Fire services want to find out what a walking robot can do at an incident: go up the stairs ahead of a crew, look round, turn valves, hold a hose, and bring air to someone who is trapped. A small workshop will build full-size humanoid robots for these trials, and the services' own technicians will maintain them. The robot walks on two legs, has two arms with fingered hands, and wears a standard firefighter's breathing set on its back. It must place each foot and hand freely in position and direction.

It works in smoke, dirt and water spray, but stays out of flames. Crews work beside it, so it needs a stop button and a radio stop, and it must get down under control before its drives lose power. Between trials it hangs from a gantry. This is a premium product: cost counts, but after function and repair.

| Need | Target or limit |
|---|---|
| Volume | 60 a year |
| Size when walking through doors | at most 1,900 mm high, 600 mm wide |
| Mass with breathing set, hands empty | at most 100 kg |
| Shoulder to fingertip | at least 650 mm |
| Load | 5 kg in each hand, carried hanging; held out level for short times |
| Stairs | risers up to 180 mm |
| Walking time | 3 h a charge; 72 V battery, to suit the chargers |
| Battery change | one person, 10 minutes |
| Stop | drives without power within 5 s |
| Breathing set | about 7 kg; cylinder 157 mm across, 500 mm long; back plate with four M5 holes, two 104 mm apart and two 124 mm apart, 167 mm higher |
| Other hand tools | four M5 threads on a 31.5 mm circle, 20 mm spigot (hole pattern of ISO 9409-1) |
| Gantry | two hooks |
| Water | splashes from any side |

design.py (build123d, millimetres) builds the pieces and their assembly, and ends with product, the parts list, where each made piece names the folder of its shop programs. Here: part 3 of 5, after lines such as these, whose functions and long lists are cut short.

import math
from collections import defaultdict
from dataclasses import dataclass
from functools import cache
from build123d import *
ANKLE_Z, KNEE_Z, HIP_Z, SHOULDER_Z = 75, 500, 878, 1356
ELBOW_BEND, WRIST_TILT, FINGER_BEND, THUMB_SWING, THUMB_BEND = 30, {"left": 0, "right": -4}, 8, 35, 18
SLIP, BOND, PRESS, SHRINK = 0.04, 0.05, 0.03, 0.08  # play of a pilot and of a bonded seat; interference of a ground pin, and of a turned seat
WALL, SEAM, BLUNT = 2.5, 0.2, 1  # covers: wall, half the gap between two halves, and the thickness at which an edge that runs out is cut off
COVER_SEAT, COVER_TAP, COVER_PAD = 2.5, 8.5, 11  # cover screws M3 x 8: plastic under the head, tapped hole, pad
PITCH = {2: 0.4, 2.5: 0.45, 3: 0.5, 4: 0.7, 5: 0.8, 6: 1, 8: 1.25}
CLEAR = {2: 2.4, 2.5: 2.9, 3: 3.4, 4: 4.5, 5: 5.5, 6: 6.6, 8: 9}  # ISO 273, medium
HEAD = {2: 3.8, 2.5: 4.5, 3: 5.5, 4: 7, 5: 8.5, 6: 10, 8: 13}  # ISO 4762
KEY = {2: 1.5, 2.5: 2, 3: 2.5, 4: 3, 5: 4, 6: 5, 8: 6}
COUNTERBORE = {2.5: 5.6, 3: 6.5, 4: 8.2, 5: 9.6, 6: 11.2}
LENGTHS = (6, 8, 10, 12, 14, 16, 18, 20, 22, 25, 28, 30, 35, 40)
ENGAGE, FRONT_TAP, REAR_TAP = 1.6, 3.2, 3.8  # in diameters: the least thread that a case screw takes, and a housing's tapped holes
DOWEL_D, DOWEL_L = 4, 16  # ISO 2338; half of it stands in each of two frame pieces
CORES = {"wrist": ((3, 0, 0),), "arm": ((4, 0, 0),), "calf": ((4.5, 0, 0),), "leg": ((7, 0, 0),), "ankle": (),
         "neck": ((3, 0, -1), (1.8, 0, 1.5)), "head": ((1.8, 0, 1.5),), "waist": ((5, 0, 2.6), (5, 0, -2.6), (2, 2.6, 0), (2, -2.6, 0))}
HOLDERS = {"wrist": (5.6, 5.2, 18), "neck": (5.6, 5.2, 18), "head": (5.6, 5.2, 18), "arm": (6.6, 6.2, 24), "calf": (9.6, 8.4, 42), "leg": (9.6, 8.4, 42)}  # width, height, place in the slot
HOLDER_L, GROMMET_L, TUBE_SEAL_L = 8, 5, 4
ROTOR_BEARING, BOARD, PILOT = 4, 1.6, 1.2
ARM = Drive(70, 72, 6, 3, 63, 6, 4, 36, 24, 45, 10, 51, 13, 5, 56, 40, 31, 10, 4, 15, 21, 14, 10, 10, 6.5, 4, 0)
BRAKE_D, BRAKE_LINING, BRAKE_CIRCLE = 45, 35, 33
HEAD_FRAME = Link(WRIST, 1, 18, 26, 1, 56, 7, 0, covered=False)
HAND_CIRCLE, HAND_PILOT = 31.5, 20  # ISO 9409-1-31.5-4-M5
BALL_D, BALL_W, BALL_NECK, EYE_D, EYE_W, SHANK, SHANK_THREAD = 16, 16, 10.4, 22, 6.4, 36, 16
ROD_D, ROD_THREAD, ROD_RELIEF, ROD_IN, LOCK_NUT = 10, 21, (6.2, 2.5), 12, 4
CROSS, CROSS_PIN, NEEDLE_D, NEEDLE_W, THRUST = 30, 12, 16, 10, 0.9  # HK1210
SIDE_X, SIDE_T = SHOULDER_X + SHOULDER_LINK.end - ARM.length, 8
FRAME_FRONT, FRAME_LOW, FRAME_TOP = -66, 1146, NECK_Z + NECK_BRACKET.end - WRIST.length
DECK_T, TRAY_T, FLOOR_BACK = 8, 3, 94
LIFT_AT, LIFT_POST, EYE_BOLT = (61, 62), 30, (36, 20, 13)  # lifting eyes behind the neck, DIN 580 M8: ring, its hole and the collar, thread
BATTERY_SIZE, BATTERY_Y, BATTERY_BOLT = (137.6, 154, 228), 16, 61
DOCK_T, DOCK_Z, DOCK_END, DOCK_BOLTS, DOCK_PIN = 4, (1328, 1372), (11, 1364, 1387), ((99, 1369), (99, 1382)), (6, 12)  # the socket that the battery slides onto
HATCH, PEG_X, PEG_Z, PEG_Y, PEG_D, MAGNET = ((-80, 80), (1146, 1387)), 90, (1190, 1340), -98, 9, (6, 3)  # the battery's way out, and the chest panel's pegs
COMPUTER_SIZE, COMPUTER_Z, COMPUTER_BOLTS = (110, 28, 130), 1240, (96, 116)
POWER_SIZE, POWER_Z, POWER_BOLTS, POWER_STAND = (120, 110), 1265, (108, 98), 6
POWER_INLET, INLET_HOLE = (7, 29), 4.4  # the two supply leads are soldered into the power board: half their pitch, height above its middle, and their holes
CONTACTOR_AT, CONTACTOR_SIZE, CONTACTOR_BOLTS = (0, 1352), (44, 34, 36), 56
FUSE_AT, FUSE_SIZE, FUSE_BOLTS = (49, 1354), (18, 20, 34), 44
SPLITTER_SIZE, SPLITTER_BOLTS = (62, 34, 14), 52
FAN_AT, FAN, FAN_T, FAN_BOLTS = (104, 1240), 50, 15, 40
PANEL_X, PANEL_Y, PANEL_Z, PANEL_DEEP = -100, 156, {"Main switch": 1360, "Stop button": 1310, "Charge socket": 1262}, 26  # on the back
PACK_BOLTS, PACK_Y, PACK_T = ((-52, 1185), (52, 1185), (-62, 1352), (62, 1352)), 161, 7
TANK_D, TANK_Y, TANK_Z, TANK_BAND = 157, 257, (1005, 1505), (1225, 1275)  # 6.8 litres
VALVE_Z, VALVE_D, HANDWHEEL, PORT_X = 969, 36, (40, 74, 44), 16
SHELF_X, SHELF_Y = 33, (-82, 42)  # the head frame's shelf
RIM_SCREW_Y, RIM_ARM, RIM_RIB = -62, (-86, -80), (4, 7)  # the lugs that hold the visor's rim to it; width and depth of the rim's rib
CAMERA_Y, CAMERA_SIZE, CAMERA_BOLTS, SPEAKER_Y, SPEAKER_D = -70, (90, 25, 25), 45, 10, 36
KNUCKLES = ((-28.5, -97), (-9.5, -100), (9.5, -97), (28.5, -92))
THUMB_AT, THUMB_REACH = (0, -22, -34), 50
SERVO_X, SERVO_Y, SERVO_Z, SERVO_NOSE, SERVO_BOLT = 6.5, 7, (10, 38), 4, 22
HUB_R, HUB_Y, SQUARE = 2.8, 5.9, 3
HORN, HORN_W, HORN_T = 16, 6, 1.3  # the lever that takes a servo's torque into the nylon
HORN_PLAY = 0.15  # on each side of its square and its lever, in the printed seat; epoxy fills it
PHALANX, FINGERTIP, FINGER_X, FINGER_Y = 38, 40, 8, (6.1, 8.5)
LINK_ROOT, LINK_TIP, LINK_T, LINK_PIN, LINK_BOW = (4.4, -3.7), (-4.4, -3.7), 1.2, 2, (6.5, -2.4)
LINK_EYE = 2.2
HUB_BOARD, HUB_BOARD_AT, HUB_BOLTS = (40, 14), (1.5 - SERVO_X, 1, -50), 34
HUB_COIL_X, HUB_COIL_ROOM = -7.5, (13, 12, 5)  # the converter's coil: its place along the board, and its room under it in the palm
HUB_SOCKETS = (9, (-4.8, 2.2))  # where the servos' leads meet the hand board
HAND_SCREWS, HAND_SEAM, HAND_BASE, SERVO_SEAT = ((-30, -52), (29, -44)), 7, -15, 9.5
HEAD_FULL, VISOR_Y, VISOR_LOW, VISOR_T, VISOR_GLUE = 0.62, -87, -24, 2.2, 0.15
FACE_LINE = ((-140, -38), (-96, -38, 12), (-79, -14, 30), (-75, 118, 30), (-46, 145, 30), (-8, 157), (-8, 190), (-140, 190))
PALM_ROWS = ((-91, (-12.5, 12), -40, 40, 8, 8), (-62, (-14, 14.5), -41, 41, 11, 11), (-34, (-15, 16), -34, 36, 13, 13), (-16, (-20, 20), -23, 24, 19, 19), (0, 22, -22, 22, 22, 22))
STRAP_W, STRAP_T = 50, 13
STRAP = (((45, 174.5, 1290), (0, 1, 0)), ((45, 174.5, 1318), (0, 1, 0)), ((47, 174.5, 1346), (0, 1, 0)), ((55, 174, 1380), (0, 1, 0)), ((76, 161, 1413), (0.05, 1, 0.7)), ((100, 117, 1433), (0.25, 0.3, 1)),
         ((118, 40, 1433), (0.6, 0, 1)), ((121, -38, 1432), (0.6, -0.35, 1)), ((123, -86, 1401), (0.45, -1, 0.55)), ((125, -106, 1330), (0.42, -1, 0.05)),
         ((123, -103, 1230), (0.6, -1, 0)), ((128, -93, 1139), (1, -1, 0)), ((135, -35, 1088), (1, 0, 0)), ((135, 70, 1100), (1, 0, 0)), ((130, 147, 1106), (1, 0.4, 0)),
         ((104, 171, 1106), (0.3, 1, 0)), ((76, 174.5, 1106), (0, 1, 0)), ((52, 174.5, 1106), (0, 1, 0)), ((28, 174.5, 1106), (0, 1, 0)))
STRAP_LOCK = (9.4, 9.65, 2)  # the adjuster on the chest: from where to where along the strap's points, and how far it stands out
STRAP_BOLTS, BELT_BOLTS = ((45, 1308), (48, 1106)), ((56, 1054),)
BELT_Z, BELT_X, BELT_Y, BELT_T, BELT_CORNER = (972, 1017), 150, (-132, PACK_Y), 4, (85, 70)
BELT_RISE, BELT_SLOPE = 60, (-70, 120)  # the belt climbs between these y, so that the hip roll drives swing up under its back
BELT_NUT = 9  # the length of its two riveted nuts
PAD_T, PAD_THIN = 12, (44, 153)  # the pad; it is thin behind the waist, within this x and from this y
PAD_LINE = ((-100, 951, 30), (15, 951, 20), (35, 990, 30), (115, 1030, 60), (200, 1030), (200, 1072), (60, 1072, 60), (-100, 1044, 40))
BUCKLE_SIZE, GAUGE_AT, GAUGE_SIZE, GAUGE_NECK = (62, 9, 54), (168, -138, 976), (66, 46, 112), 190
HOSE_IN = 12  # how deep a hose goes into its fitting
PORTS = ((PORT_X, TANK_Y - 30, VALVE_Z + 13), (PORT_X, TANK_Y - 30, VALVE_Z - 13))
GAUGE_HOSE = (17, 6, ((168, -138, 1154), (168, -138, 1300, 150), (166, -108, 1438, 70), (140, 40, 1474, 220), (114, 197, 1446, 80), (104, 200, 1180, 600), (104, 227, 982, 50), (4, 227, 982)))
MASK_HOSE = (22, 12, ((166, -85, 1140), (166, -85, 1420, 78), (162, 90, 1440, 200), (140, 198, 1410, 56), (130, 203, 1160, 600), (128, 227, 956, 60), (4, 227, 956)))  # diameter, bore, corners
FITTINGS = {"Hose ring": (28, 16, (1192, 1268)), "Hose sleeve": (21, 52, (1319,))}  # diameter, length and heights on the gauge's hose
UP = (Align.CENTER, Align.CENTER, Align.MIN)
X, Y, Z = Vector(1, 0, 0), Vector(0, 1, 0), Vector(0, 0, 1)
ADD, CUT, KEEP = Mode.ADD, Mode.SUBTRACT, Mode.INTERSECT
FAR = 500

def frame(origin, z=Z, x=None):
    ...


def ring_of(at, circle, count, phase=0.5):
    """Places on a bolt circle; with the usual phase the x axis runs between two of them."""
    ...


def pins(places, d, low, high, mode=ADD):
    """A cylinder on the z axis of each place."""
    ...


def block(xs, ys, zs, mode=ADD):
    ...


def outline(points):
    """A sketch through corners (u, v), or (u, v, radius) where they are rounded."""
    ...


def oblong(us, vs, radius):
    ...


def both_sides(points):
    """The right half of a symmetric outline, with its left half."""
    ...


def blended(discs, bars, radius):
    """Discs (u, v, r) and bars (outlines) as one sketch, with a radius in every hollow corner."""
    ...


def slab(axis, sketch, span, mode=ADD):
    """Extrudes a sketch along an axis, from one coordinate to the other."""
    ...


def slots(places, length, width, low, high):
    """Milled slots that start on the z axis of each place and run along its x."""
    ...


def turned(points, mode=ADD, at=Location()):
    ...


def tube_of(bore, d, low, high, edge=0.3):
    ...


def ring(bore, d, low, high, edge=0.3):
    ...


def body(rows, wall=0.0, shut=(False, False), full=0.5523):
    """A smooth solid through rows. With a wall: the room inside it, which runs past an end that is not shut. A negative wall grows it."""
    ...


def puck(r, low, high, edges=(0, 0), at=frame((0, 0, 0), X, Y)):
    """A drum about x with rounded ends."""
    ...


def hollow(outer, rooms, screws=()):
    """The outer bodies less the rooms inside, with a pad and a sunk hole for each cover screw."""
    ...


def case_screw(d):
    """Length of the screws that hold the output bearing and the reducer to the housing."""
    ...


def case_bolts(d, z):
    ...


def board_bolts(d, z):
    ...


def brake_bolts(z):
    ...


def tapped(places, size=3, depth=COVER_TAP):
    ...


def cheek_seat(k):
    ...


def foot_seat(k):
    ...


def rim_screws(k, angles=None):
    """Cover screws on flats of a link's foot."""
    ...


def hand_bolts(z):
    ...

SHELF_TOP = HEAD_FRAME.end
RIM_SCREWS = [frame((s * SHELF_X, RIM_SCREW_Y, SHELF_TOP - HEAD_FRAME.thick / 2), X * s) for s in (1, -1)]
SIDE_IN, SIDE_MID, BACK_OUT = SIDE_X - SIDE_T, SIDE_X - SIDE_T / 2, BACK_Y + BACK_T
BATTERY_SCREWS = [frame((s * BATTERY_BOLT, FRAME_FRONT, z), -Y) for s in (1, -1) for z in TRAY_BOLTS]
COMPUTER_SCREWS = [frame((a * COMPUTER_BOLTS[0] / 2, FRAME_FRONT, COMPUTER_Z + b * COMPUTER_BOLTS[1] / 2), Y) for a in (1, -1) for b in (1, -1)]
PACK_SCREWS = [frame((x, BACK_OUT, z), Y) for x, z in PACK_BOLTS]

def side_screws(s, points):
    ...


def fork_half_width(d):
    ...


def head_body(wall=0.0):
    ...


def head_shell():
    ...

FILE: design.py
def make_visor_rim():
    """Two lugs hold it to the head's shelf, so that the shells come off without it."""
    zs = (HEAD_FRAME.reach - 2, SHELF_TOP - 0.3)
    with BuildPart() as rib:
        add(head_body(1))
        block((-FAR, FAR), (VISOR_Y, VISOR_Y + RIM_RIB[0]), (VISOR_LOW + 14, FAR), KEEP)
        add(head_body(RIM_RIB[1]), mode=CUT)
    with BuildPart() as lugs:
        for s in (1, -1):
            slab("Z", outline([(s * x, y) for x, y in ((SHELF_X, RIM_ARM[0]), (80, RIM_ARM[0]), (80, RIM_ARM[1]), (SHELF_X + 8, RIM_ARM[1]), (SHELF_X + COVER_SEAT, RIM_SCREW_Y - 6),
                                                       (SHELF_X + COVER_SEAT, RIM_SCREW_Y + 5), (SHELF_X, RIM_SCREW_Y + 5))]), zs)
        add(head_body(1), mode=KEEP)
        pins(RIM_SCREWS, CLEAR[3], -1, 3, CUT)
    with BuildPart() as part:
        add(head_shell())
        slab("X", outline(FACE_LINE), (-FAR, FAR), KEEP)
        block((-FAR, FAR), (-FAR, VISOR_Y), (VISOR_LOW, FAR), CUT)
        add(rib.part)
        add(lugs.part)
    return part.part


def make_visor():
    with BuildPart() as part:
        add(head_body())
        block((-FAR, FAR), (-FAR, VISOR_Y - VISOR_GLUE), (VISOR_LOW + VISOR_GLUE, FAR), KEEP)
        add(head_body(VISOR_T), mode=CUT)
    return part.part


# ================================================================ hands
# A finger points down from its knuckle and bends about y, toward -x.
ALONG_Y = frame((0, 0, 0), Y, X)
SERVO_SCREW = frame((-SERVO_SEAT, 0, SERVO_BOLT), -X)
FINGER_SEATS = [Pos(0, y, z) for y, z in KNUCKLES]
SWING_SEAT = frame(THUMB_AT, Y, X)
THUMB_SEAT = Pos(0, 0, -THUMB_REACH) * Rot(0, 0, -90)  # on the thumb's carrier
LID_SCREWS = [frame((HAND_SEAM, y, z), X) for y, z in HAND_SCREWS]
HUB_PLACE = frame(HUB_BOARD_AT, X, Y)
HUB_SCREWS = [HUB_PLACE * Pos(s * HUB_BOLTS / 2, 0, 0) for s in (1, -1)]
LINK_Y, NOSE_ROOM = SERVO_NOSE + 0.4, SERVO_X + 1.2
TIP_PIN = Pos(LINK_TIP[0], 0, LINK_TIP[1]) * ALONG_Y
LINK_LENGTH = math.dist(LINK_ROOT, (LINK_TIP[0], LINK_TIP[1] - PHALANX))


def make_servo_case():
    with BuildPart() as part:
        slab("Z", oblong((-SERVO_X, SERVO_X), (-SERVO_Y, SERVO_Y), 1), SERVO_Z)
        slab("Y", blended([(0, 0, SERVO_X + 0.3)], [[(-5, 0), (5, 0), (5, SERVO_Z[0]), (-5, SERVO_Z[0])]], 0), (-SERVO_NOSE, SERVO_NOSE))
        pins([Pos(LINK_ROOT[0], 0, LINK_ROOT[1]) * ALONG_Y], LINK_PIN, -HUB_Y, HUB_Y)
        pins([ALONG_Y], 2 * HUB_R + 0.06, -SERVO_Y, SERVO_Y, CUT)
        pins([SERVO_SCREW], 2, SERVO_X - SERVO_SEAT - 5, 0, CUT)
    return part.part


def square_hole(play=0):
    across = (-SQUARE / 2 - play, SQUARE / 2 + play)
    block(across, (-20, 20), across, CUT)


def make_servo_output():
    with BuildPart() as part:
        pins([ALONG_Y], 2 * HUB_R, -HUB_Y, HUB_Y)
        square_hole()
    return part.part


def horn_lever(play, outside, mode=ADD):
    r = HORN_W / 2 + play
    slab("Y", blended([(0, 0, r), (0, -HORN, r)], [[(-r, 0), (r, 0), (r, -HORN), (-r, -HORN)]], 0), (outside, HORN_T - FINGER_Y[1]), mode)


def make_servo_horn():
    with BuildPart() as part:
        horn_lever(0, -FINGER_Y[1])
        block((-SQUARE / 2, SQUARE / 2), (-FINGER_Y[1], FINGER_Y[1] - 0.5), (-SQUARE / 2, SQUARE / 2))
    return part.part


def horn_seat():
    square_hole(HORN_PLAY)
    horn_lever(HORN_PLAY, -20, CUT)


def forked_end(z):
    """Clears a phalanx for the servo's nose, or for the fingertip's tongue."""
    block((-20, 20), (-FINGER_Y[0], FINGER_Y[0]), (z - NOSE_ROOM - 0.6, z + NOSE_ROOM + 0.6), CUT)


def make_phalanx():
    with BuildPart() as part:
        with BuildSketch(Plane.XZ):
            with Locations((0, -PHALANX / 2)):
                SlotCenterToCenter(PHALANX, 2 * FINGER_X, rotation=90)
        extrude(amount=FINGER_Y[1], both=True)
        fillet(part.edges().filter_by(lambda e: abs(e.center().Y) > FINGER_Y[0]), 1.6)
        forked_end(0)
        forked_end(-PHALANX)
        block((-20, FINGER_X - 1.5), (SERVO_NOSE, FINGER_Y[0]), (-PHALANX, 0), CUT)  # way for the link
        block((0, 20), (SERVO_NOSE, FINGER_Y[0]), (-PHALANX / 2, 0), CUT)
        horn_seat()
        pins([Pos(0, 0, -PHALANX) * ALONG_Y], LINK_PIN + BOND, -20, 20, CUT)
    return part.part


def make_fingertip():
    rows = ((-FINGERTIP, (-4.5, -0.5), -2.5, 2.5, 1.8, 1.8), (-FINGERTIP + 3, (-6.5, 2.5), -5.5, 5.5, 4, 4), (-FINGERTIP + 12, (-7, 5.5), -7.2, 7.2, 5, 5), (-FINGER_X - 1, 7.4, -8, 8, 4, 4))
    with BuildPart() as part:
        add(body(rows))
        slab("Y", blended([(0, 0, SERVO_X + 0.3), (*LINK_TIP, LINK_EYE)], [[(-5, 0), (5, 0), (5, -FINGER_X - 2), (-5, -FINGER_X - 2)]], 0), (-HUB_Y, SERVO_NOSE))
        pins([TIP_PIN], LINK_PIN + BOND, -20, 20, CUT)
        pins([ALONG_Y], LINK_PIN + 0.25, -20, 20, CUT)
    return part.part


def make_finger_link():
    """Ties the fingertip to the servo's case, so that both joints bend alike. It is bowed to pass the hub."""
    line = [(0, 0), LINK_BOW, (LINK_LENGTH, 0)]
    with BuildPart() as part:
        with BuildSketch():
            for a, b in zip(line, line[1:]):
                middle = [(u + v) / 2 for u, v in zip(a, b)]
                add(SlotCenterPoint(middle, b, 2.6, mode=Mode.PRIVATE))
            with Locations(line[0], line[-1]):
                Circle(LINK_EYE)
                Circle(LINK_PIN / 2 + 0.1, mode=CUT)
        extrude(amount=LINK_T)
    return part.part


def servo_socket(seats):
    for at in seats:
        with Locations(at * Pos(0, 0, SERVO_Z[0] - 2)):
            Box(2 * SERVO_X, 2 * SERVO_Y + 0.4, SERVO_Z[1] - SERVO_Z[0] + 2.2, align=UP, mode=CUT)
    screws = [at * SERVO_SCREW for at in seats]
    pins(screws, CLEAR[2], SERVO_X - SERVO_SEAT, 0, CUT)
    pins(screws, HEAD[2] + 0.8, 0, 12, CUT)


def make_thumb_carrier():
    """Swings on one servo and holds the next."""
    end = SERVO_Z[0] - THUMB_REACH
    with BuildPart() as part:
        slab("Z", oblong((-SERVO_SEAT, SERVO_SEAT), (-SERVO_SEAT, SERVO_SEAT), 3), (end, -NOSE_ROOM - 0.6))
        slab("Y", blended([(0, 0, FINGER_X)], [[(-6, 0), (6, 0), (6, -10), (-6, -10)]], 0), (-FINGER_Y[1], FINGER_Y[1]))
        forked_end(0)
        horn_seat()
        servo_socket([THUMB_SEAT])
        slots([frame((0, 0, end + 24), Y, Z)], 5, 3, 0, 20)  # the thumb's lead
    return part.part


def hand_cuts():
    """Room for the fingers and the thumb to move."""
    for y, z in KNUCKLES:
        block((-30, 30), (y - 9.5 - 9 * (y < -20), y + 9.5 + 9 * (y > 20)), (-120, z + SERVO_Z[0] - 0.5), CUT)
    block((-40, SERVO_SEAT + 1), (-60, THUMB_AT[1] + SERVO_Z[0]), (THUMB_AT[2] - SERVO_SEAT - 3.5, THUMB_AT[2] + SERVO_SEAT + 0.6), CUT)


def make_palm():
    with BuildPart() as part:
        add(body(PALM_ROWS))
        pins([Location()], HAND_PILOT - 0.2, 0, 2)
        block((HAND_SEAM, 30), (-60, 60), (-120, HAND_BASE), CUT)
        slab("X", outline([(-12, HAND_BASE), (18, HAND_BASE), (26, -36), (26, -52), (35, -52), (35, -59), (-35, -59), (-35, -57), (-24, -57), (-24, -46), (-12, -46)]), (-SERVO_X, 30), CUT)
        for at in [*FINGER_SEATS, SWING_SEAT]:
            with Locations(at * Pos(SERVO_X, 0, SERVO_Z[0] - 2)):
                Box(2 * SERVO_X, 2 * SERVO_Y + 0.4, SERVO_Z[1] - SERVO_Z[0] + 6 * (at is not SWING_SEAT), align=UP, mode=CUT)
        servo_socket([*FINGER_SEATS, SWING_SEAT])
        pins(LID_SCREWS, 8, -HAND_SEAM - SERVO_X, 0)
        pins(LID_SCREWS, 4, -7, 0, CUT)
        pins(HUB_SCREWS, 5, -1.5, 0)
        pins(HUB_SCREWS, 1.7, -6, 0, CUT)
        with Locations(HUB_PLACE * Pos(HUB_COIL_X, 0, -HUB_COIL_ROOM[2])):
            Box(*HUB_COIL_ROOM, align=UP, mode=CUT)
        pins([Location()], 13, HAND_BASE - 1, 2, CUT)
        pins(hand_bolts(0), 6, -10, 0, CUT)
        hand_cuts()
    return part.part


def make_hand_lid():
    with BuildPart() as part:
        add(hollow([body(PALM_ROWS)], [body(PALM_ROWS, WALL)], LID_SCREWS))
        block((HAND_SEAM, 30), (-60, 60), (-120, HAND_BASE - SEAM), KEEP)
        hand_cuts()
    return part.part


def make_hub_board():
    with BuildPart() as part:
        with BuildSketch():
            RectangleRounded(*HUB_BOARD, 1.5)
            with GridLocations(HUB_BOLTS, 0, 2, 1):
                Circle(1.2, mode=CUT)
        extrude(amount=BOARD)
    return part.part


def make_power_board():
    with BuildPart() as part:
        with BuildSketch():
            RectangleRounded(*POWER_SIZE, 3)
            with GridLocations(*POWER_BOLTS, 2, 2):
                Circle(1.6, mode=CUT)
            with Locations(*both_sides([POWER_INLET])):
                Circle(INLET_HOLE / 2, mode=CUT)
        extrude(amount=BOARD)
    return part.part


# ================================================================ standard parts
def hexagon(across, low, high, mode=ADD):
    with BuildSketch(mode=Mode.PRIVATE) as sketch:
        RegularPolygon(across / 2, 6, major_radius=False)
    slab("Z", sketch.sketch, (low, high), mode)


def make_cap_screw(d, length):
    with BuildPart() as part:
        turned([(0, -length), (d / 2, -length, 0.12 * d), (d / 2, 0), (HEAD[d] / 2, 0), (HEAD[d] / 2, d), (0, d)])
        hexagon(KEY[d], 0.45 * d, d, CUT)
    return part.part


def make_cover_screw():
    with BuildPart() as part:
        turned([(0, -8), (1.5, -8, 0.36), (1.5, 0), (2.85, 0), (2.85, 0.3), (2.4, 1), (1.3, 1.65), (0, 1.65)])
        hexagon(2, 0.6, 2, CUT)
    return part.part


def make_tapping_screw():
    with BuildPart() as part:
        turned([(0, -6.5), (0.2, -6.5), (1.1, -4.8), (1.1, 0), (2.1, 0), (2.1, 1.1), (1.4, 1.8), (0, 1.8)])
        for size in ((2, 0.5), (0.5, 2)):
            with Locations((0, 0, 1.8)):
                Box(*size, 2, mode=CUT)
    return part.part


def make_lock_nut():
    with BuildPart() as part:
        hexagon(13, 0, LOCK_NUT)
        pins([Location()], 8, 0, LOCK_NUT, CUT)
    return part.part


def make_insert(d, length):
    return ring(d, d + 1, -length, 0, 0.1)


def make_dowel(d, length):
    with BuildPart() as part:
        turned([(0, 0), (d / 2, 0, d / 15), (d / 2, length, d / 15), (0, length)])
    return part.part


def make_standoff():
    with BuildPart() as part:
        hexagon(5.5, 0, POWER_STAND)
        pins([Location()], 3, -6, 0)
        pins([Location()], 3, 1, POWER_STAND, CUT)
    return part.part


def make_lifting_post():
    with BuildPart() as part:
        hexagon(13, 0, LIFT_POST)
        pins([Location()], 8, -DECK_T, 0)
        tapped([Pos(0, 0, LIFT_POST)], 8, EYE_BOLT[2] + 3)
    return part.part


def make_eye_bolt():
    outer, inner, thread = EYE_BOLT
    with BuildPart() as part:
        turned([(0, -thread), (4, -thread, 0.75), (4, 0), (inner / 2, 0), (inner / 2, 2.7), (2.2, 6), (0, 6)])
        with Locations(frame((0, 0, outer / 2 + 0.3), Y)):
            Torus((outer + inner) / 4, (outer - inner) / 4)
    return part.part


def make_magnet():
    with BuildPart() as part:
        turned([(0, 0), (MAGNET[0] / 2, 0, 0.15), (MAGNET[0] / 2, MAGNET[1], 0.15), (0, MAGNET[1])])
    return part.part


def make_needle_bearing():
    return ring(CROSS_PIN + 0.04, NEEDLE_D, 0, NEEDLE_W)


def make_thrust_washer():
    return ring(CROSS_PIN + 0.4, 19, 0, THRUST, 0.1)


def make_cable_holder(cores):
    """A slit rubber block that grips a cable along x, in a link's slot."""
    (width, height, _), (_, _, slit) = HOLDERS[cores], CORES[cores][0]
    with BuildPart() as part:
        Box(HOLDER_L, width, height)
        for size, _, y in CORES[cores]:
            pins([frame((0, y, 0), X)], size, -HOLDER_L, HOLDER_L, CUT)
        block((-HOLDER_L, HOLDER_L), (slit - 0.2, slit + 0.2), (0, height), CUT)
        block((-HOLDER_L, HOLDER_L), (slit - 0.2, CORES[cores][-1][2] + 0.2), (-0.2, 0.2), CUT)
    return part.part


def make_grommet():
    with BuildPart() as part:
        turned(tube_of(ARM.cable, ARM.spigot, 0, GROMMET_L))
        block((0, ARM.spigot), (-0.2, 0.2), (0, GROMMET_L), CUT)
    return part.part


def make_rod_eye():
    """The ball's axis is x, and the shank points up."""
    with BuildPart() as part:
        pins([frame((0, 0, 0), X)], EYE_D, -EYE_W / 2, EYE_W / 2)
        turned([(0, 8.5), (EYE_W / 2 - 0.1, 8.5), (EYE_W / 2 - 0.1, 11), (6, 19), (6, SHANK - 5), (0, SHANK - 5)])
        hexagon(13, SHANK - 5, SHANK)
        Sphere(BALL_D / 2 + 0.03, mode=CUT)
        pins([Location()], 8, SHANK - SHANK_THREAD, SHANK, CUT)
    return part.part


def make_rod_ball():
    with BuildPart() as part:
        Sphere(BALL_D / 2)
        pins([Location()], BALL_NECK, -BALL_W / 2, BALL_W / 2)
        pins([Location()], 8.05, -BALL_W, BALL_W, CUT)
    return part.part


# ================================================================ electrics; those of the torso have the floor's z
BATTERY_LOW, BATTERY_BACK = FRAME_LOW + DECK_T, BATTERY_Y + BATTERY_SIZE[1] / 2
BATTERY_POLES = [(x, BATTERY_BACK, CONTACTOR_AT[1] + 2) for x in (FUSE_AT[0], -FUSE_AT[0])]
DOCK_SCREWS = [at * Pos(0, 0, BATTERY_SIZE[0] / 2 - SIDE_X) for s in (1, -1) for at in side_screws(s, DOCK_BOLTS)]
DOCK_BACK = BATTERY_BACK + DOCK_T
COMPUTER_BACK, FLANGE_T = FRAME_FRONT - TRAY_T, 3
LOFT_Z = BATTERY_LOW + BATTERY_SIZE[2] + 4.5  # cables run here, over the battery


def make_battery():
    w, deep, high = BATTERY_SIZE
    with BuildPart() as part:
        slab("Z", oblong((-w / 2, w / 2), (BATTERY_BACK - deep, BATTERY_BACK), 6), (BATTERY_LOW, BATTERY_LOW + high))
        pins(BATTERY_SCREWS, 10, -12, 0)
        tapped(BATTERY_SCREWS, 4, 10)
        pins([frame(p, -Y) for p in BATTERY_POLES], DOCK_PIN[0], 0, DOCK_PIN[1] + 1, CUT)  # its contacts lie sunk, out of a finger's reach
    return part.part


def make_battery_dock():
    """Its four small contacts, for the main switch and the charger, aren't drawn"""
    w, (end, *zs) = BATTERY_SIZE[0] / 2, DOCK_END
    with BuildPart() as part:
        block((-w, w), (BATTERY_BACK, DOCK_BACK), DOCK_Z)
        for s in (1, -1):
            block((s * (w - end), s * w), (FLOOR_BACK + 0.5, BATTERY_BACK + end), zs)
        for p in BATTERY_POLES:
            turned([(0, 0), (DOCK_PIN[0] / 2, 0), (DOCK_PIN[0] / 2, DOCK_PIN[1], 1), (0, DOCK_PIN[1])], at=frame(p, -Y))
        tapped(DOCK_SCREWS, 4, 10)
    return part.part


def make_computer():
    w, deep, high = COMPUTER_SIZE
    with BuildPart() as part:
        slab("Y", oblong((-w / 2, w / 2), (COMPUTER_Z - high / 2, COMPUTER_Z + high / 2), 6), (COMPUTER_BACK - deep, COMPUTER_BACK))
        with Locations(*[(8 * k, COMPUTER_BACK - deep, COMPUTER_Z) for k in range(-5, 6)]):
            Box(5, 14, high, mode=CUT)  # cooling fins
        tapped([at * Pos(0, 0, -TRAY_T) for at in COMPUTER_SCREWS], 4, 8)
    return part.part


def make_flanged_unit(size, bolts):
    """The contactor, the fuse holder or the stop relay: a box on a strip with two holes along x."""
    with BuildPart() as part:
        slab("Z", oblong((-size[0] / 2, size[0] / 2), (-size[1] / 2, size[1] / 2), 3), (0, size[2]))
        slab("Z", oblong((-bolts / 2 - 5, bolts / 2 + 5), (-6, 6), 4), (0, FLANGE_T))
        pins([Pos(s * bolts / 2, 0, 0) for s in (1, -1)], CLEAR[4], 0, FLANGE_T, CUT)
    return part.part


def make_splitter():
    w, deep, high = SPLITTER_SIZE
    with BuildPart() as part:
        slab("Z", oblong((-w / 2, w / 2), (-deep / 2, deep / 2), 4), (0, high))
        pins([Pos(s * SPLITTER_BOLTS / 2, 0, 0) for s in (1, -1)], CLEAR[3], 0, high, CUT)
    return part.part


def make_fan():
    with BuildPart() as part:
        slab("Z", oblong((-FAN / 2, FAN / 2), (-FAN / 2, FAN / 2), 4), (0, FAN_T))
        pins([Location()], FAN - 3, 0, FAN_T, CUT)
        pins([Location()], 22, 0, FAN_T - 1)
        with Locations(*ring_of(Pos(0, 0, 1), FAN * 0.66, 4)):
            Box(FAN * 0.32, 2.5, 2)
        with Locations(*[at * Rot(35, 0, 0) for at in ring_of(Pos(0, 0, 8), FAN * 0.62, 7)]):
            Box(13, 11, 0.9)
        pins(ring_of(Location(), FAN_BOLTS * math.sqrt(2), 4), CLEAR[3], 0, FAN_T, CUT)
    return part.part


def make_stop_button():
    with BuildPart() as part:
        turned([(0, -44), (10.5, -44), (10.5, -14), (11, -14), (11, 0), (14.5, 0), (14.5, 8), (9, 8), (9, 14), (20, 14), (20, 22, 3), (0, 24)])
    return part.part


def make_panel_unit(key):
    """The main switch with its grip, or the charge socket under its cap."""
    with BuildPart() as part:
        turned([(0, -PANEL_DEEP), (10.5, -PANEL_DEEP), (10.5, -14), (11, -14), (11, 0), (14.5, 0), (14.5, 6, 1), (0, 6)])
        if key:
            slab("Z", oblong((-3, 3), (-11, 11), 2), (6, 16))
    return part.part


def make_ring_nut():
    return ring(22, 29, -9, -4)


def make_camera():
    w, deep, high = CAMERA_SIZE
    with BuildPart() as part:
        slab("Y", oblong((-w / 2, w / 2), (0, high), 9), (-deep / 2, deep / 2))
        pins([frame((x, -deep / 2, high / 2), -Y) for x in (-30, 0, 30)], 11, 0, 1.5)
        tapped([frame((s * CAMERA_BOLTS / 2, 0, 0), -Z) for s in (1, -1)], 3, 6)
    return part.part


def make_speaker():
    with BuildPart() as part:
        turned([(0, 3), (SPEAKER_D / 2 - 4, 0), (SPEAKER_D / 2, 0), (SPEAKER_D / 2, 3), (10, 9), (10, 15), (0, 15)])
    return part.part


# ================================================================ breathing set; it has the floor's z
PACK_BACK, VALVE_AT = PACK_Y + PACK_T, frame((0, TANK_Y, VALVE_Z), X, Y)
STRAP_SCREWS = [frame((s * x, PACK_BACK, z), Y) for s in (1, -1) for x, z in STRAP_BOLTS]
BELT_SCREWS = [frame((s * x, PACK_Y, z), Y) for s in (1, -1) for x, z in BELT_BOLTS]


def make_pack_plate():
    with BuildPart() as part:
        slab("Y", outline(both_sides([(68, BELT_Z[0] + BELT_RISE - 4, 14), (66, 1140), (76, 1370, 14)])), (PACK_Y, PACK_BACK))
        block((-18, 18), (PACK_BACK, TANK_Y), (1100, 1360))  # cradle
        pins([Pos(0, TANK_Y, 0)], TANK_D, 0, 2 * SHOULDER_Z, CUT)
        pins(PACK_SCREWS, 14, 0, PACK_Y - BACK_OUT)
        pins(PACK_SCREWS, CLEAR[5], 0, 30, CUT)
        pins(PACK_SCREWS, COUNTERBORE[5], PACK_Y - BACK_OUT + 1, 30, CUT)
        block((-20, 20), (PACK_BACK + 3, PACK_BACK + 6), TANK_BAND, CUT)
        tapped(STRAP_SCREWS, 5, PACK_T)
        pins(BELT_SCREWS, CLEAR[5], 0, PACK_T, CUT)
    return part.part


def make_tank():
    r, (low, high) = TANK_D / 2, TANK_Z
    with BuildPart() as part:
        add(puck(r, low + 16, high, (r - 17, r - 8), Pos(0, TANK_Y, 0)))
        pins([Pos(0, TANK_Y, low)], 32, 0, 18)
        pins([Pos(0, TANK_Y, low)], 18, 0, 22, CUT)
    return part.part


def make_tank_band():
    with BuildPart() as part:
        pins([Pos(0, TANK_Y, 0)], TANK_D + 4, *TANK_BAND)
        block((-30, 30), (PACK_BACK + 3, TANK_Y), TANK_BAND)
        pins([Pos(0, TANK_Y, 0)], TANK_D, *TANK_BAND, CUT)
        block((-28, 28), (PACK_BACK + 5, TANK_Y), TANK_BAND, CUT)
    return part.part


def make_tank_valve():
    with BuildPart() as part:
        pins([Pos(0, TANK_Y, 0)], VALVE_D, VALVE_Z - 18, TANK_Z[0])
        pins([Pos(0, TANK_Y, TANK_Z[0])], 18, 0, 20)
        turned([(0, 0), (11, 0), (11, HANDWHEEL[0]), (HANDWHEEL[2] / 2, HANDWHEEL[0] + 8, 3), (HANDWHEEL[2] / 2 - 4, HANDWHEEL[1], 3), (0, HANDWHEEL[1])], at=VALVE_AT)
        slab("X", oblong((TANK_Y - 45, TANK_Y - 8), (VALVE_Z - 28, VALVE_Z + 28), 12), (-PORT_X, PORT_X))  # reducer
        for port, hose in zip(PORTS, (GAUGE_HOSE, MASK_HOSE)):
            pins([frame(port, X)], hose[0], -HOSE_IN, 0, CUT)
    return part.part


def make_strap():
    """The left shoulder strap."""
    path = Edge.make_spline([Vector(p) for p, _ in STRAP], parameters=list(range(len(STRAP))))
    curve, steps, (start, end, proud) = path.geom_adaptor(), 3, STRAP_LOCK

    def across(t, grow=0):
        i, run, w, h = min(int(t), len(STRAP) - 2), Vector(curve.DN(t, 1)), STRAP_W / 2 + grow, STRAP_T / 2 + grow
        face = Vector(STRAP[i][1]).normalized() * (i + 1 - t) + Vector(STRAP[i + 1][1]).normalized() * (t - i)
        return (Plane(Vector(curve.Value(t)), x_dir=face.cross(run), z_dir=run) * oblong((-w, w), (-h, h), 5)).face().outer_wire()

    with BuildPart() as part:
        add(Solid.make_loft([across(k / steps) for k in range(steps * (len(STRAP) - 1) + 1)]))
        add(Solid.make_loft([across(start, proud), across(end, proud)]))
        pins(STRAP_SCREWS, CLEAR[5], -2, STRAP_T + 2, CUT)
    return part.part


def make_other_strap():
    with BuildPart() as part:
        add(mirror(make_strap(), Plane.YZ, mode=Mode.PRIVATE))
    return part.part


def belt_line(inset):
    return outline(both_sides([(BELT_X - inset, y, r - inset) for y, r in zip((BELT_Y[0] + inset, BELT_Y[1] - inset), BELT_CORNER)]))

def make_belt():
    lower, upper = ([(-FAR, z), (BELT_SLOPE[0], z, 60), (BELT_SLOPE[1], z + BELT_RISE, 60), (FAR, z + BELT_RISE)] for z in BELT_Z)
    with BuildPart() as part:
        slab("X", outline([*lower, *upper[::-1]]), (-FAR, FAR))
        slab("Z", belt_line(0), (HIP_Z, SHOULDER_Z), KEEP)
        slab("Z", belt_line(BELT_T), (HIP_Z, SHOULDER_Z), CUT)
        pins(BELT_SCREWS, 13, -BELT_NUT, 0)
        tapped(BELT_SCREWS, 5, BELT_NUT)
    return part.part


def make_hip_pad():
    with BuildPart() as part:
        slab("X", outline(PAD_LINE), (-FAR, FAR))
        slab("Z", belt_line(BELT_T), (HIP_Z, SHOULDER_Z), KEEP)
        slab("Z", belt_line(BELT_T + PAD_T), (HIP_Z, SHOULDER_Z), CUT)
        block((-PAD_THIN[0], PAD_THIN[0]), (0, PAD_THIN[1]), (HIP_Z, SHOULDER_Z), CUT)
        pins(BELT_SCREWS, 14, -30, 0, CUT)
    return part.part


def make_buckle():
    (w, deep, high), z = BUCKLE_SIZE, sum(BELT_Z) / 2
    with BuildPart() as part:
        slab("Y", oblong((-w / 2, w / 2), (z - high / 2, z + high / 2), 5), (BELT_Y[0] - deep, BELT_Y[0] + BELT_T))
        block((-w, w), (BELT_Y[0], BELT_Y[0] + BELT_T), BELT_Z, CUT)
        for s in (1, -1):
            block((s * 19, s * 25), (BELT_Y[0] - deep, BELT_Y[0]), (z - 21, z + 21), CUT)
            block((-11, 11), (BELT_Y[0] - deep, BELT_Y[0] - 2), (z + s * (high / 2 - 3), z + s * high), CUT)
    return part.part


GAUGE_W, GAUGE_FRONT = GAUGE_SIZE[0] / 2, -GAUGE_SIZE[1] / 2
GAUGE_WINDOW, GAUGE_KEY = ((-16, 16), (24, 72)), (17, 80)


def make_gauge():
    rows = ((0, GAUGE_W - 5, GAUGE_FRONT + 4, 19, 8, 8), (7, GAUGE_W, GAUGE_FRONT, 23, 10, 10), (GAUGE_SIZE[2], GAUGE_W, GAUGE_FRONT, 23, 10, 10), (150, 25, -20, 20, 14, 14), (GAUGE_NECK, 16, -16, 16, 15, 15))
    with BuildPart() as part:
        add(body(rows))
        slab("Y", oblong(*GAUGE_WINDOW, 3), (GAUGE_FRONT - 1, GAUGE_FRONT + 3), CUT)
        pins([Pos(0, 0, GAUGE_NECK)], GAUGE_HOSE[0], -HOSE_IN, 0, CUT)
    return part.part


def make_gauge_display():
    with BuildPart() as part:
        slab("Y", oblong(*GAUGE_WINDOW, 3), (GAUGE_FRONT + 1.5, GAUGE_FRONT + 3))
    return part.part


def make_gauge_key():
    r, z = GAUGE_KEY
    with BuildPart() as part:
        pins([frame((0, GAUGE_FRONT, z + 3), -Y)], 2 * r, 0, 3)
        block((-r, r), (-FAR, 0), (0, z), CUT)
    return part.part


def make_hose(hose):
    d, bore, corners = hose
    with BuildPart() as part:
        with BuildLine() as line:
            FilletPolyline(*[p[:3] for p in corners], radius=[p[3] for p in corners[1:-1]])
        with BuildSketch(Plane(corners[0], z_dir=line.line % 0)):
            Circle(d / 2)
            Circle(bore / 2, mode=CUT)
        sweep(path=line.line)
    return part.part


def on_gauge_hose(z):
    """Where a sleeve lies on the straight of the hose that passes this height."""
    corners = [Vector(p[:3]) for p in GAUGE_HOSE[2]]
    a, b = next((a, b) for a, b in zip(corners, corners[1:]) if a.Z <= z < b.Z)
    return frame(a + (b - a) * ((z - a.Z) / (b.Z - a.Z)), b - a)


def make_hose_sleeve(kind):
    d, length, _ = FITTINGS[kind]
    return ring(GAUGE_HOSE[0], d, 0, length, 0.8)


def make_demand_valve():
    """Hangs on its hose, whose end is the origin."""
    with BuildPart() as part:
        add(puck(30, -16, 20, (6, 10), frame((0, 0, -42), X, Y)))
        pins([Location()], MASK_HOSE[0] + 7, -20, HOSE_IN)
        pins([Location()], MASK_HOSE[0], 0, HOSE_IN, CUT)
    return part.part


# ================================================================ layout: where each copy lies, what it moves with, and when it goes in
PLACES, BODIES, SCREWS = defaultdict(list), defaultdict(list, pelvis=[]), set()
JOINS, JOINTS, COUPLES, LOOPS, MOTORS, TOOLS, CABLES = ([] for _ in range(7))
EVEN_IN_X = ("Foot frame", "Toe cover", "Heel cover", "Toe sole", "Heel sole", "Thigh band", "Shin band", "Thumb carrier", "Servo horn")  # the other shared pieces are even in y
BEND = 3.3  # cable bends, in diameters
# The hanging arms lie against hips and harness, and are lifted sideways before these joints run through their range; one leg crosses before the other.
CLEAR_FIRST = {f"left {k}": {"left shoulder roll": 30} for k in ("shoulder pitch", "upper arm turn", "elbow", "forearm turn", "wrist pitch", "wrist roll", "thumb", "thumb swing", "hip pitch")}
CLEAR_FIRST |= {f"waist {k}": {"left shoulder roll": 60, "right shoulder roll": 60} for k in ("yaw", "pitch", "roll")}
CLEAR_FIRST["left hip roll"] = {"left shoulder roll": 60, "left hip pitch": 35}


def numbers(v):
    return [round(c, 4) + 0.0 for c in v]


def up(at):
    return Plane(at).z_dir


def along(at):
    return Plane(at).x_dir


def spot(at, x=0, y=0, z=0):
    return (at * Pos(x, y, z)).position


def join(a, b, how="glue"):
    JOINS.append([a, b, how])


def screw_name(d, length):
    SCREWS.add((d, length))
    return f"Screw M{d:g}x{length}"


def inside(seat):
    """Where a cable ends at a drive's board."""
    d = seat.drive
    return spot(seat.at, z=d.board if seat.output else BOARD - d.length - d.board)


def mouth(seat, height=None):
    return spot(seat.at, z=height or seat.thick / 2)


class Side:
    """Takes places as drawn for the left side, and mirrors them for the right one."""

    def __init__(self, sign, word):
        self.sign, self.word = sign, word

    def point(self, v):
        return numbers(Vector(self.sign * v.X, v.Y, v.Z))

    def name(self, name):
        return name.replace("left ", self.word + " ").replace("Left ", self.word.title() + " ")

    def put(self, piece, at, on):
        piece = self.name(piece)
        flip = lambda v: Vector(self.sign * v.X, v.Y, v.Z)
        PLACES[piece].append(frame(flip(at.position), flip(up(at)), flip(along(at)) * (self.sign if piece in EVEN_IN_X else 1)))
        BODIES[self.name(on)].append(f"{piece}-{len(PLACES[piece])}")
        return BODIES[self.name(on)][-1]

    def step(self, copies, way=None, travel=150):
        copies = [copies] if isinstance(copies, str) else copies
        return {"put": copies} if way is None else {"put": copies, "from": self.point(way), "travel": travel}

    def group(self, name, steps, way=None, travel=200):
        return [{"group": self.name(name), "steps": steps}, self.step("@" + self.name(name), way, travel)]

    def screws(self, piece, places, on, travel=40):
        """One step for each way that the screws come from."""
        ways = defaultdict(list)
        for at in places:
            ways[tuple(numbers(up(at)))].append(self.put(piece, at, on))
        return [self.step(copies, Vector(way), travel) for way, copies in ways.items()]

    def bolts(self, seat, on):
        """An output's screws fill the reducer's steel flange; the rear ones pass the end shield, and take their full thread in the housing.

        Where the tapped hole is deep enough, the rear screws are the same as the drive's own case screws.
        """
        d = seat.drive
        if seat.output:
            length = max(n for n in LENGTHS if n <= seat.head + d.bearing + d.carrier + 0.5)
        else:
            grip = seat.head + d.length + d.back
            fitting = [n for n in LENGTHS if ENGAGE * d.bolt <= round(n - grip + 0.001, 3) <= REAR_TAP * d.bolt - 3 * PITCH[d.bolt]]
            length = case_screw(d) if case_screw(d) in fitting else fitting[0]
        return self.screws(screw_name(seat.bolt, length), [at * Pos(0, 0, seat.head) for at in seat.bolts()], on, length + 8)

    def dowels(self, places, holder, on):
        """Each is pressed half into its holder; the z axis of its place points out of it."""
        copies = [self.put("Dowel", at * Pos(0, 0, -DOWEL_L / 2), on) for at in places]
        for copy in copies:
            join(copy, holder, "press")
        return [self.step(copy, up(at), 20) for copy, at in zip(copies, places)]

    def cover(self, piece, at, on, way, screws, travel=120):
        copy = self.put(piece, at, on)
        return copy, [self.step(copy, way, travel), *self.screws("Cover screw", [at * s * Pos(0, 0, COVER_SEAT) for s in screws], on)]

    def hinge(self, name, on, moves, at, axis, span=None, kind="hinge"):
        a = self.point(axis)
        joint = {"name": self.name(name), "type": kind, "on": self.name(on), "moves": self.name(moves), "at": self.point(at), "axis": numbers(Vector(a) * self.sign)}
        first = {self.name(k): v for k, v in CLEAR_FIRST.get(name, {}).items()}
        JOINTS.append(joint | ({"range": span} if span else {}) | ({"after": first} if first else {}))

    def wire(self, d, corners, ends, finish="black rubber", bus=None):
        """A cable round corners. ends: the bodies of its first point, of its run and of its last point, or of each corner.

        bus: the run is two power cores, side by side in this direction, with a leg's fieldbus pair in each groove between them.
        """
        corners, between = [Vector(c) for c in corners], ends[1:-1] * len(corners)
        run, r = [(corners[0], (corners[1] - corners[0]).normalized(), ends[0])], BEND * d
        for a, c, b, on in zip(corners, corners[1:], corners[2:], between):
            u, v = (c - a).normalized(), (b - c).normalized()
            turn = math.radians(u.get_angle(v))
            reach = r * math.tan(turn / 2)
            run += [(c - u * reach, u, on), (c + (v - u).normalized() * r * (1 / math.cos(turn / 2) - 1), (u + v).normalized(), on), (c + v * reach, v, on)]
        run.append((corners[-1], run[-1][1], ends[-1]))
        if len(run) > 2:
            run = run[(run[1][0] - run[0][0]).dot(run[0][1]) < 0.5:len(run) - ((run[-1][0] - run[-2][0]).dot(run[-1][1]) < 0.5)]
        run = [p for k, p in enumerate(run) if k == 0 or (p[0] - run[k - 1][0]).length > 0.5]
        on = [ends[0], *[p[2] for p in run[1:-1]], ends[-1]]
        for (size, aside, across), colour in zip(CORES["waist"], ("red rubber", finish, "grey rubber", "grey rubber")) if bus else (((d, 0, 0), finish),):
            moved = [(p + bus * across + t.cross(bus) * aside if bus else p, t) for p, t, _ in run]
            CABLES.append({"d": size, "finish": colour, "through": [[self.name(b), self.point(p), self.point(t)] for b, (p, t) in zip(on, moved)]})

    def holder(self, seat, link, on, cores, lift=None):
        """Grips the cable in a link's slot, so that the joint twists it in the drive's tube and not at its plug."""
        copy = self.put(f"Cable holder {cores}", seat.at * Pos(HOLDERS[cores][2], 0, lift or seat.thick / 2), on)
        join(copy, link)
        return self.step(copy, up(seat.at), 20)

    def leads(self, corners, ends, apart, d=1):
        """A red and a black lead, side by side."""
        for way, finish in ((1, "red rubber"), (-1, "black rubber")):
            self.wire(d, [Vector(c) + apart * way * (d / 2 + 0.05) for c in corners], ends, finish)

    def drive(self, name, g, rear, output, case, out, joint, axis, span, child_holds_case=False, rated=None, cores=None):
        """A joint module between two seats; returns its steps, and its pieces by their short names."""
        d, at, turning, rotor = g.drive, rear.at * Rot(180, 0, 0) * Pos(0, 0, g.drive.length), output.at, f"{name} rotor"
        parent, child = (out, case) if child_holds_case else (case, out)
        self.hinge(joint, parent, child, at.position, axis, span)
        self.hinge(rotor, case, rotor, at.position, axis)
        c = {k: self.put(f"{k} {d.od}", at, case) for k in ("Housing", "Stator", "End shield", "Output bearing outer ring", "Lip seal")}
        c |= {k: self.put(f"{k} {d.od}", at, rotor) for k in ("Rotor", "Code disc")}
        c |= {k: self.put(f"{k} {d.od}", turning, out) for k in ("Output bearing inner ring", "Cable tube", "Output magnet ring")}
        c |= {k: self.put(f"{g.name} {k}", place, on) for k, place, on in (("ring", at, case), ("output", turning, out), ("input", at, rotor))}
        c |= {"shaft": self.put(g.shaft, at, rotor), "washer": self.put(f"Wave washer {d.od}", at * Pos(0, 0, d.back + 1), case),
              "board": self.put(f"Driver board {d.od}", at * frame((0, 0, d.board), -Z, X), case), "lid": self.put(f"{g.use} drive lid", at * Pos(0, 0, PILOT - d.length), case),
              "seal": self.put(f"Tube seal {cores or g.use.lower()}", turning * Pos(0, 0, g.high - TUBE_SEAL_L), out)}
        front, back = ([self.put(f"Rotor bearing {d.od} {k} ring", at * Pos(0, 0, z), on) for k, on in (("inner", rotor), ("outer", case))] for z in (d.wall, d.rear))
        for a, b in (("Stator", "Housing"), ("Rotor", "shaft"), ("Code disc", "shaft"), ("Cable tube", "output"), ("Output magnet ring", "Cable tube"), ("lid", "End shield")):
            join(c[a], c[b])
        join(front[1], c["Housing"])  # the front bearing locates the rotor; the rear one slides in its seat, against the wave washer
        for a, b in ((c["End shield"], c["Housing"]), (c["input"], c["shaft"]), (front[0], c["shaft"]), (back[0], c["shaft"]), (c["seal"], c["Cable tube"])):
            join(a, b, "press")
        z, far = up(at), d.length + 10
        shield, gears = [self.step(c["End shield"]), self.step(c["washer"], z, 20)], [c["ring"], c["output"]]
        magnets, bearing = self.step(c["Rotor"], -z, far), self.step(front, z, far)
        if d.brake:
            brake = [self.put("Brake body", at, case), self.put("Brake disc", at, rotor)]
            join(brake[1], c["shaft"], "press")
            shield += [self.step(brake, -z, far), *self.screws(screw_name(2.5, 6), [at * p for p in brake_bolts(d.back + 2)], case)]
            self.leads([spot(at, 2 - BRAKE_D / 2, 0, k) for k in (d.sensor + 0.2, d.board)], [case] * 3, Plane(at).y_dir)
        self.wire(d.lead, [spot(at, d.lead_r, 0, k) for k in (d.core - d.stack - d.winding, d.board)], [case] * 3)
        if g.planetary:
            carrier = f"{name} carrier"
            self.hinge(carrier, case, carrier, at.position, axis)
            gears.append(self.put(f"{g.name} carrier", at, carrier))
            meshes = ((carrier, joint, g.stages[1], gears[-1], c["output"]), (rotor, carrier, g.stages[0], c["input"], gears[-1]))
            on_shaft = [bearing, self.step(c["input"], z, far), magnets]  # the sun is pressed home, with retaining compound, while the bare hub lies on the anvil
        else:
            gears.append(c["input"])
            on_shaft = [magnets, bearing]
            meshes = ((rotor, joint, g.ratio * (1 if child_holds_case else -1), c["input"], c["output"]),)
        for follows, driven_by, ratio, *pair in meshes:
            COUPLES.append({"follows": self.name(follows), "drive": self.name(driven_by), "ratio": round(ratio, 3), "between": pair, "unit": True})
        steps = [self.step(c["Housing"]), self.step(c["Stator"], -z, far),
                 *self.group(rotor, [self.step(c["shaft"]), *on_shaft, self.step(back, -z, far)], -z, far),
                 *self.group(f"{name} end shield", shield, -z, far), self.step(c["Code disc"], -z, far), self.step(gears, z, far),
                 self.step([c["Output bearing outer ring"], c["Output bearing inner ring"], c["Lip seal"]], z, far),
                 *self.screws(screw_name(d.bolt, case_screw(d)), [at * p for p in case_bolts(d, -1.3 - d.bolt)], case, far),
                 self.step(c["Cable tube"], z, far), self.step(c["Output magnet ring"], -z, far), self.step(c["board"], -z, far),
                 *self.screws(screw_name(2, 6), [at * p for p in board_bolts(d, d.board - BOARD)], case), self.step(c["seal"], z, 40), self.step(c["lid"], -z, 20)]
        motor = {"joint": self.name(joint), "by": [c["Stator"], c["Rotor"]], "rated": g.rated, "peak": g.peak, "speed": g.speed, "brake": bool(d.brake)}
        MOTORS.append(motor | (rated or {}))
        return steps, c


LEFT, RIGHT = Side(1, "left"), Side(-1, "right")


def seats(k, at):
    """A link's cheek and foot, where the link lies."""
    return [s.moved(lambda p: at * p) for s in (cheek_seat(k), foot_seat(k))]


def link_wire(s, k, at, d, ends, via=None, lift=None, bus=None):
    """The cable from the drive on a link's cheek to the one on its foot."""
    cheek, foot = seats(k, at)
    x = k.face + k.side * (lift or cheek.thick / 2)
    via = via or [(x, k.end - k.way * k.thick / 2), (k.offset, k.end - k.way * k.thick / 2)]
    s.wire(d, [inside(cheek), spot(at, x), *[spot(at, u, 0, w) for u, w in via], inside(foot)], ends, bus=bus)


def halves(s, pieces, k, at, on, across):
    """Two cover halves, each on the two screws of its side of the link's foot."""
    copies, steps = [], []
    for piece, way in zip(pieces, (1, -1)):
        screws = [p for p in rim_screws(k) if way * up(p).dot(across) > 0]
        copy, more = s.cover(piece, at, on, (spot(at, *across) - at.position) * way, screws)
        copies.append(copy)
        steps += more
    return copies, steps


def fork_covers(s, pieces, k, at, on, cap):
    copies, steps = halves(s, pieces, k, at, on, X)
    for copy, way in zip(copies, (1, -1)):
        c = s.put(f"{cap} cap", at * frame(X * way * fork_half_width(k.drive), X * way), on)
        join(c, copy)
        steps.append(s.step(c, along(at) * way, 30))
    return copies, steps


def band(s, piece, at, on, cover):
    copy = s.put(piece, at, on)
    join(copy, cover)
    return [{"put": [copy], "in_place": "wound"}]


# ---------------------------------------------------------------- hands
FINGER_NAMES = ("index", "middle", "ring", "little")
SERVO_RATING = {"rated": 0.7, "peak": 1.2, "speed": 100, "brake": False}


def servo(s, name, at, bent, on, moves, span):
    case, output = s.put("Finger servo case", at, on), s.put("Finger servo output", bent, moves)
    s.hinge(name, on, moves, at.position, Plane(at).y_dir, span)
    MOTORS.append({"joint": s.name(name), "by": [case, output], **SERVO_RATING})
    return [case, output]


def finger(s, name, at, on, bend):
    """A servo, two phalanges and the link that bends the second with the first."""
    first = at * Rot(0, bend, 0)
    root = spot(at, LINK_ROOT[0], LINK_Y, LINK_ROOT[1])
    tip_at = lambda angle: spot(first * Pos(0, 0, -PHALANX) * Rot(0, angle, 0), LINK_TIP[0], LINK_Y, LINK_TIP[1])
    low, high = -20.0, 60.0
    while high - low > 1e-5:
        angle = (low + high) / 2
        low, high = (angle, high) if (tip_at(angle) - root).length > LINK_LENGTH else (low, angle)
    second, axis = first * Pos(0, 0, -PHALANX) * Rot(0, angle, 0), Plane(at).y_dir
    unit = servo(s, name, at, first, on, name, [-bend, 90 - bend])
    phalanx, horn, pin = s.put("Left phalanx", first, name), s.put("Servo horn", first, name), s.put("Finger pin", second * ALONG_Y * Pos(0, 0, -8), name)
    tip, tip_pin = s.put("Left fingertip", second, f"{name} tip"), s.put("Link pin", second * TIP_PIN * Pos(0, 0, HUB_Y - 10), f"{name} tip")
    line = (tip_at(angle) - root).normalized()
    link = s.put("Finger link", frame(root, axis, line) if s is LEFT else frame(root + axis * LINK_T, -axis, line), f"{name} link")
    for a, b in ((horn, phalanx), (pin, phalanx), (tip_pin, tip)):
        join(a, b)
    s.hinge(f"{name} tip", name, f"{name} tip", second.position, axis, [-20, 110])
    s.hinge(f"{name} link", on, f"{name} link", root + axis * LINK_T / 2, axis, [-20, 110])
    LOOPS.append({"between": [s.name(f"{name} link"), s.name(f"{name} tip")], "at": s.point(tip_at(angle) + axis * LINK_T / 2), "axis": s.point(axis)})
    return [s.step(unit), s.step(link, axis, 20), *s.group(f"{name} tip", [s.step(tip), s.step(tip_pin, axis, 20)], -axis, 30),
            s.step(phalanx, along(first), 30), s.step([horn, pin], -axis, 30)]


def hand(s, at, on):
    palm, board = s.put("Left palm", at, on), s.put("Hand board", at * HUB_PLACE, on)
    inserts = [[s.put(f"Insert M{d}", at * p, on) for p in places] for d, places in ((5, hand_bolts(0)), (3, LID_SCREWS))]
    for insert in inserts[0] + inserts[1]:
        join(insert, palm, "press")  # knurled, and set hot
    steps = [s.step(palm), s.step(inserts[0], up(at), 30), s.step(inserts[1], along(at), 30), s.step(board, along(at), 40),
             *s.screws("Tapping screw", [at * p * Pos(0, 0, BOARD) for p in HUB_SCREWS], on)]
    board_top, pair = HUB_BOARD_AT[0] + BOARD, along(at) - Plane(at).y_dir * 1.1
    socket, (low, high) = HUB_BOARD_AT[1] + HUB_SOCKETS[0], (HUB_BOARD_AT[2] + v for v in HUB_SOCKETS[1])
    for word, seat in zip(FINGER_NAMES, FINGER_SEATS):
        steps += s.group(f"left {word} finger", finger(s, f"left {word}", at * seat, on, FINGER_BEND), along(at), 50)
        y, z = seat.position.Y, seat.position.Z + SERVO_Z[1]
        y, level = y - math.copysign(6, y), max(low, z + 0.7)
        rise = [spot(at, 3.5, y, z + 0.7)] * (level > z + 3.5)
        s.leads([*rise, spot(at, 3.5, y, level if rise else z + 0.7), spot(at, 3.5, socket, level), spot(at, board_top + 0.7, socket, low)], [on] * 3, pair, 0.8)
    seat = at * SWING_SEAT
    swung = seat * Rot(0, THUMB_SWING, 0)
    unit = servo(s, "left thumb swing", seat, swung, on, "left thumb carrier", [-THUMB_SWING, 90 - THUMB_SWING])
    carrier, horn = s.put("Thumb carrier", swung, "left thumb carrier"), s.put("Servo horn", swung, "left thumb carrier")
    join(horn, carrier)
    thumb = [s.step(unit), s.step(carrier, -up(swung), 40), s.step(horn, -Plane(swung).y_dir, 30),
             *s.group("left thumb", finger(s, "left thumb", swung * THUMB_SEAT, "left thumb carrier", THUMB_BEND), -up(swung), 60),
             *s.screws(screw_name(2, 6), [swung * THUMB_SEAT * SERVO_SCREW], "left thumb carrier")]
    steps += s.group("left thumb on its carrier", thumb, along(at), 120)
    steps += s.screws(screw_name(2, 6), [at * p * SERVO_SCREW for p in (*FINGER_SEATS, SWING_SEAT)], on)
    steps += s.cover("Left hand lid", at, on, along(at), LID_SCREWS, 40)[1]
    lead = SERVO_SEAT + 1.6
    s.leads([spot(swung, 0, SERVO_X, -15), spot(swung, 0, lead, -15), spot(swung, 0, lead, 0), spot(at, 3.5, -9, high + 2), spot(at, 3.5, socket, high), spot(at, board_top + 0.7, socket, high)],
            ["left thumb carrier", on, on], pair, 0.8)
    s.leads([spot(at, board_top + 1, socket, THUMB_AT[2] - SERVO_Y), spot(at, board_top + 0.7, socket, high)], [on] * 3, pair, 0.8)
    TOOLS.append({"on": palm, "at": s.point(spot(at, -30, 0, -80)), "payload_kg": 5})  # carried hanging; held out level it is a short-time load, at up to 80 % of the drives' peak
    return steps
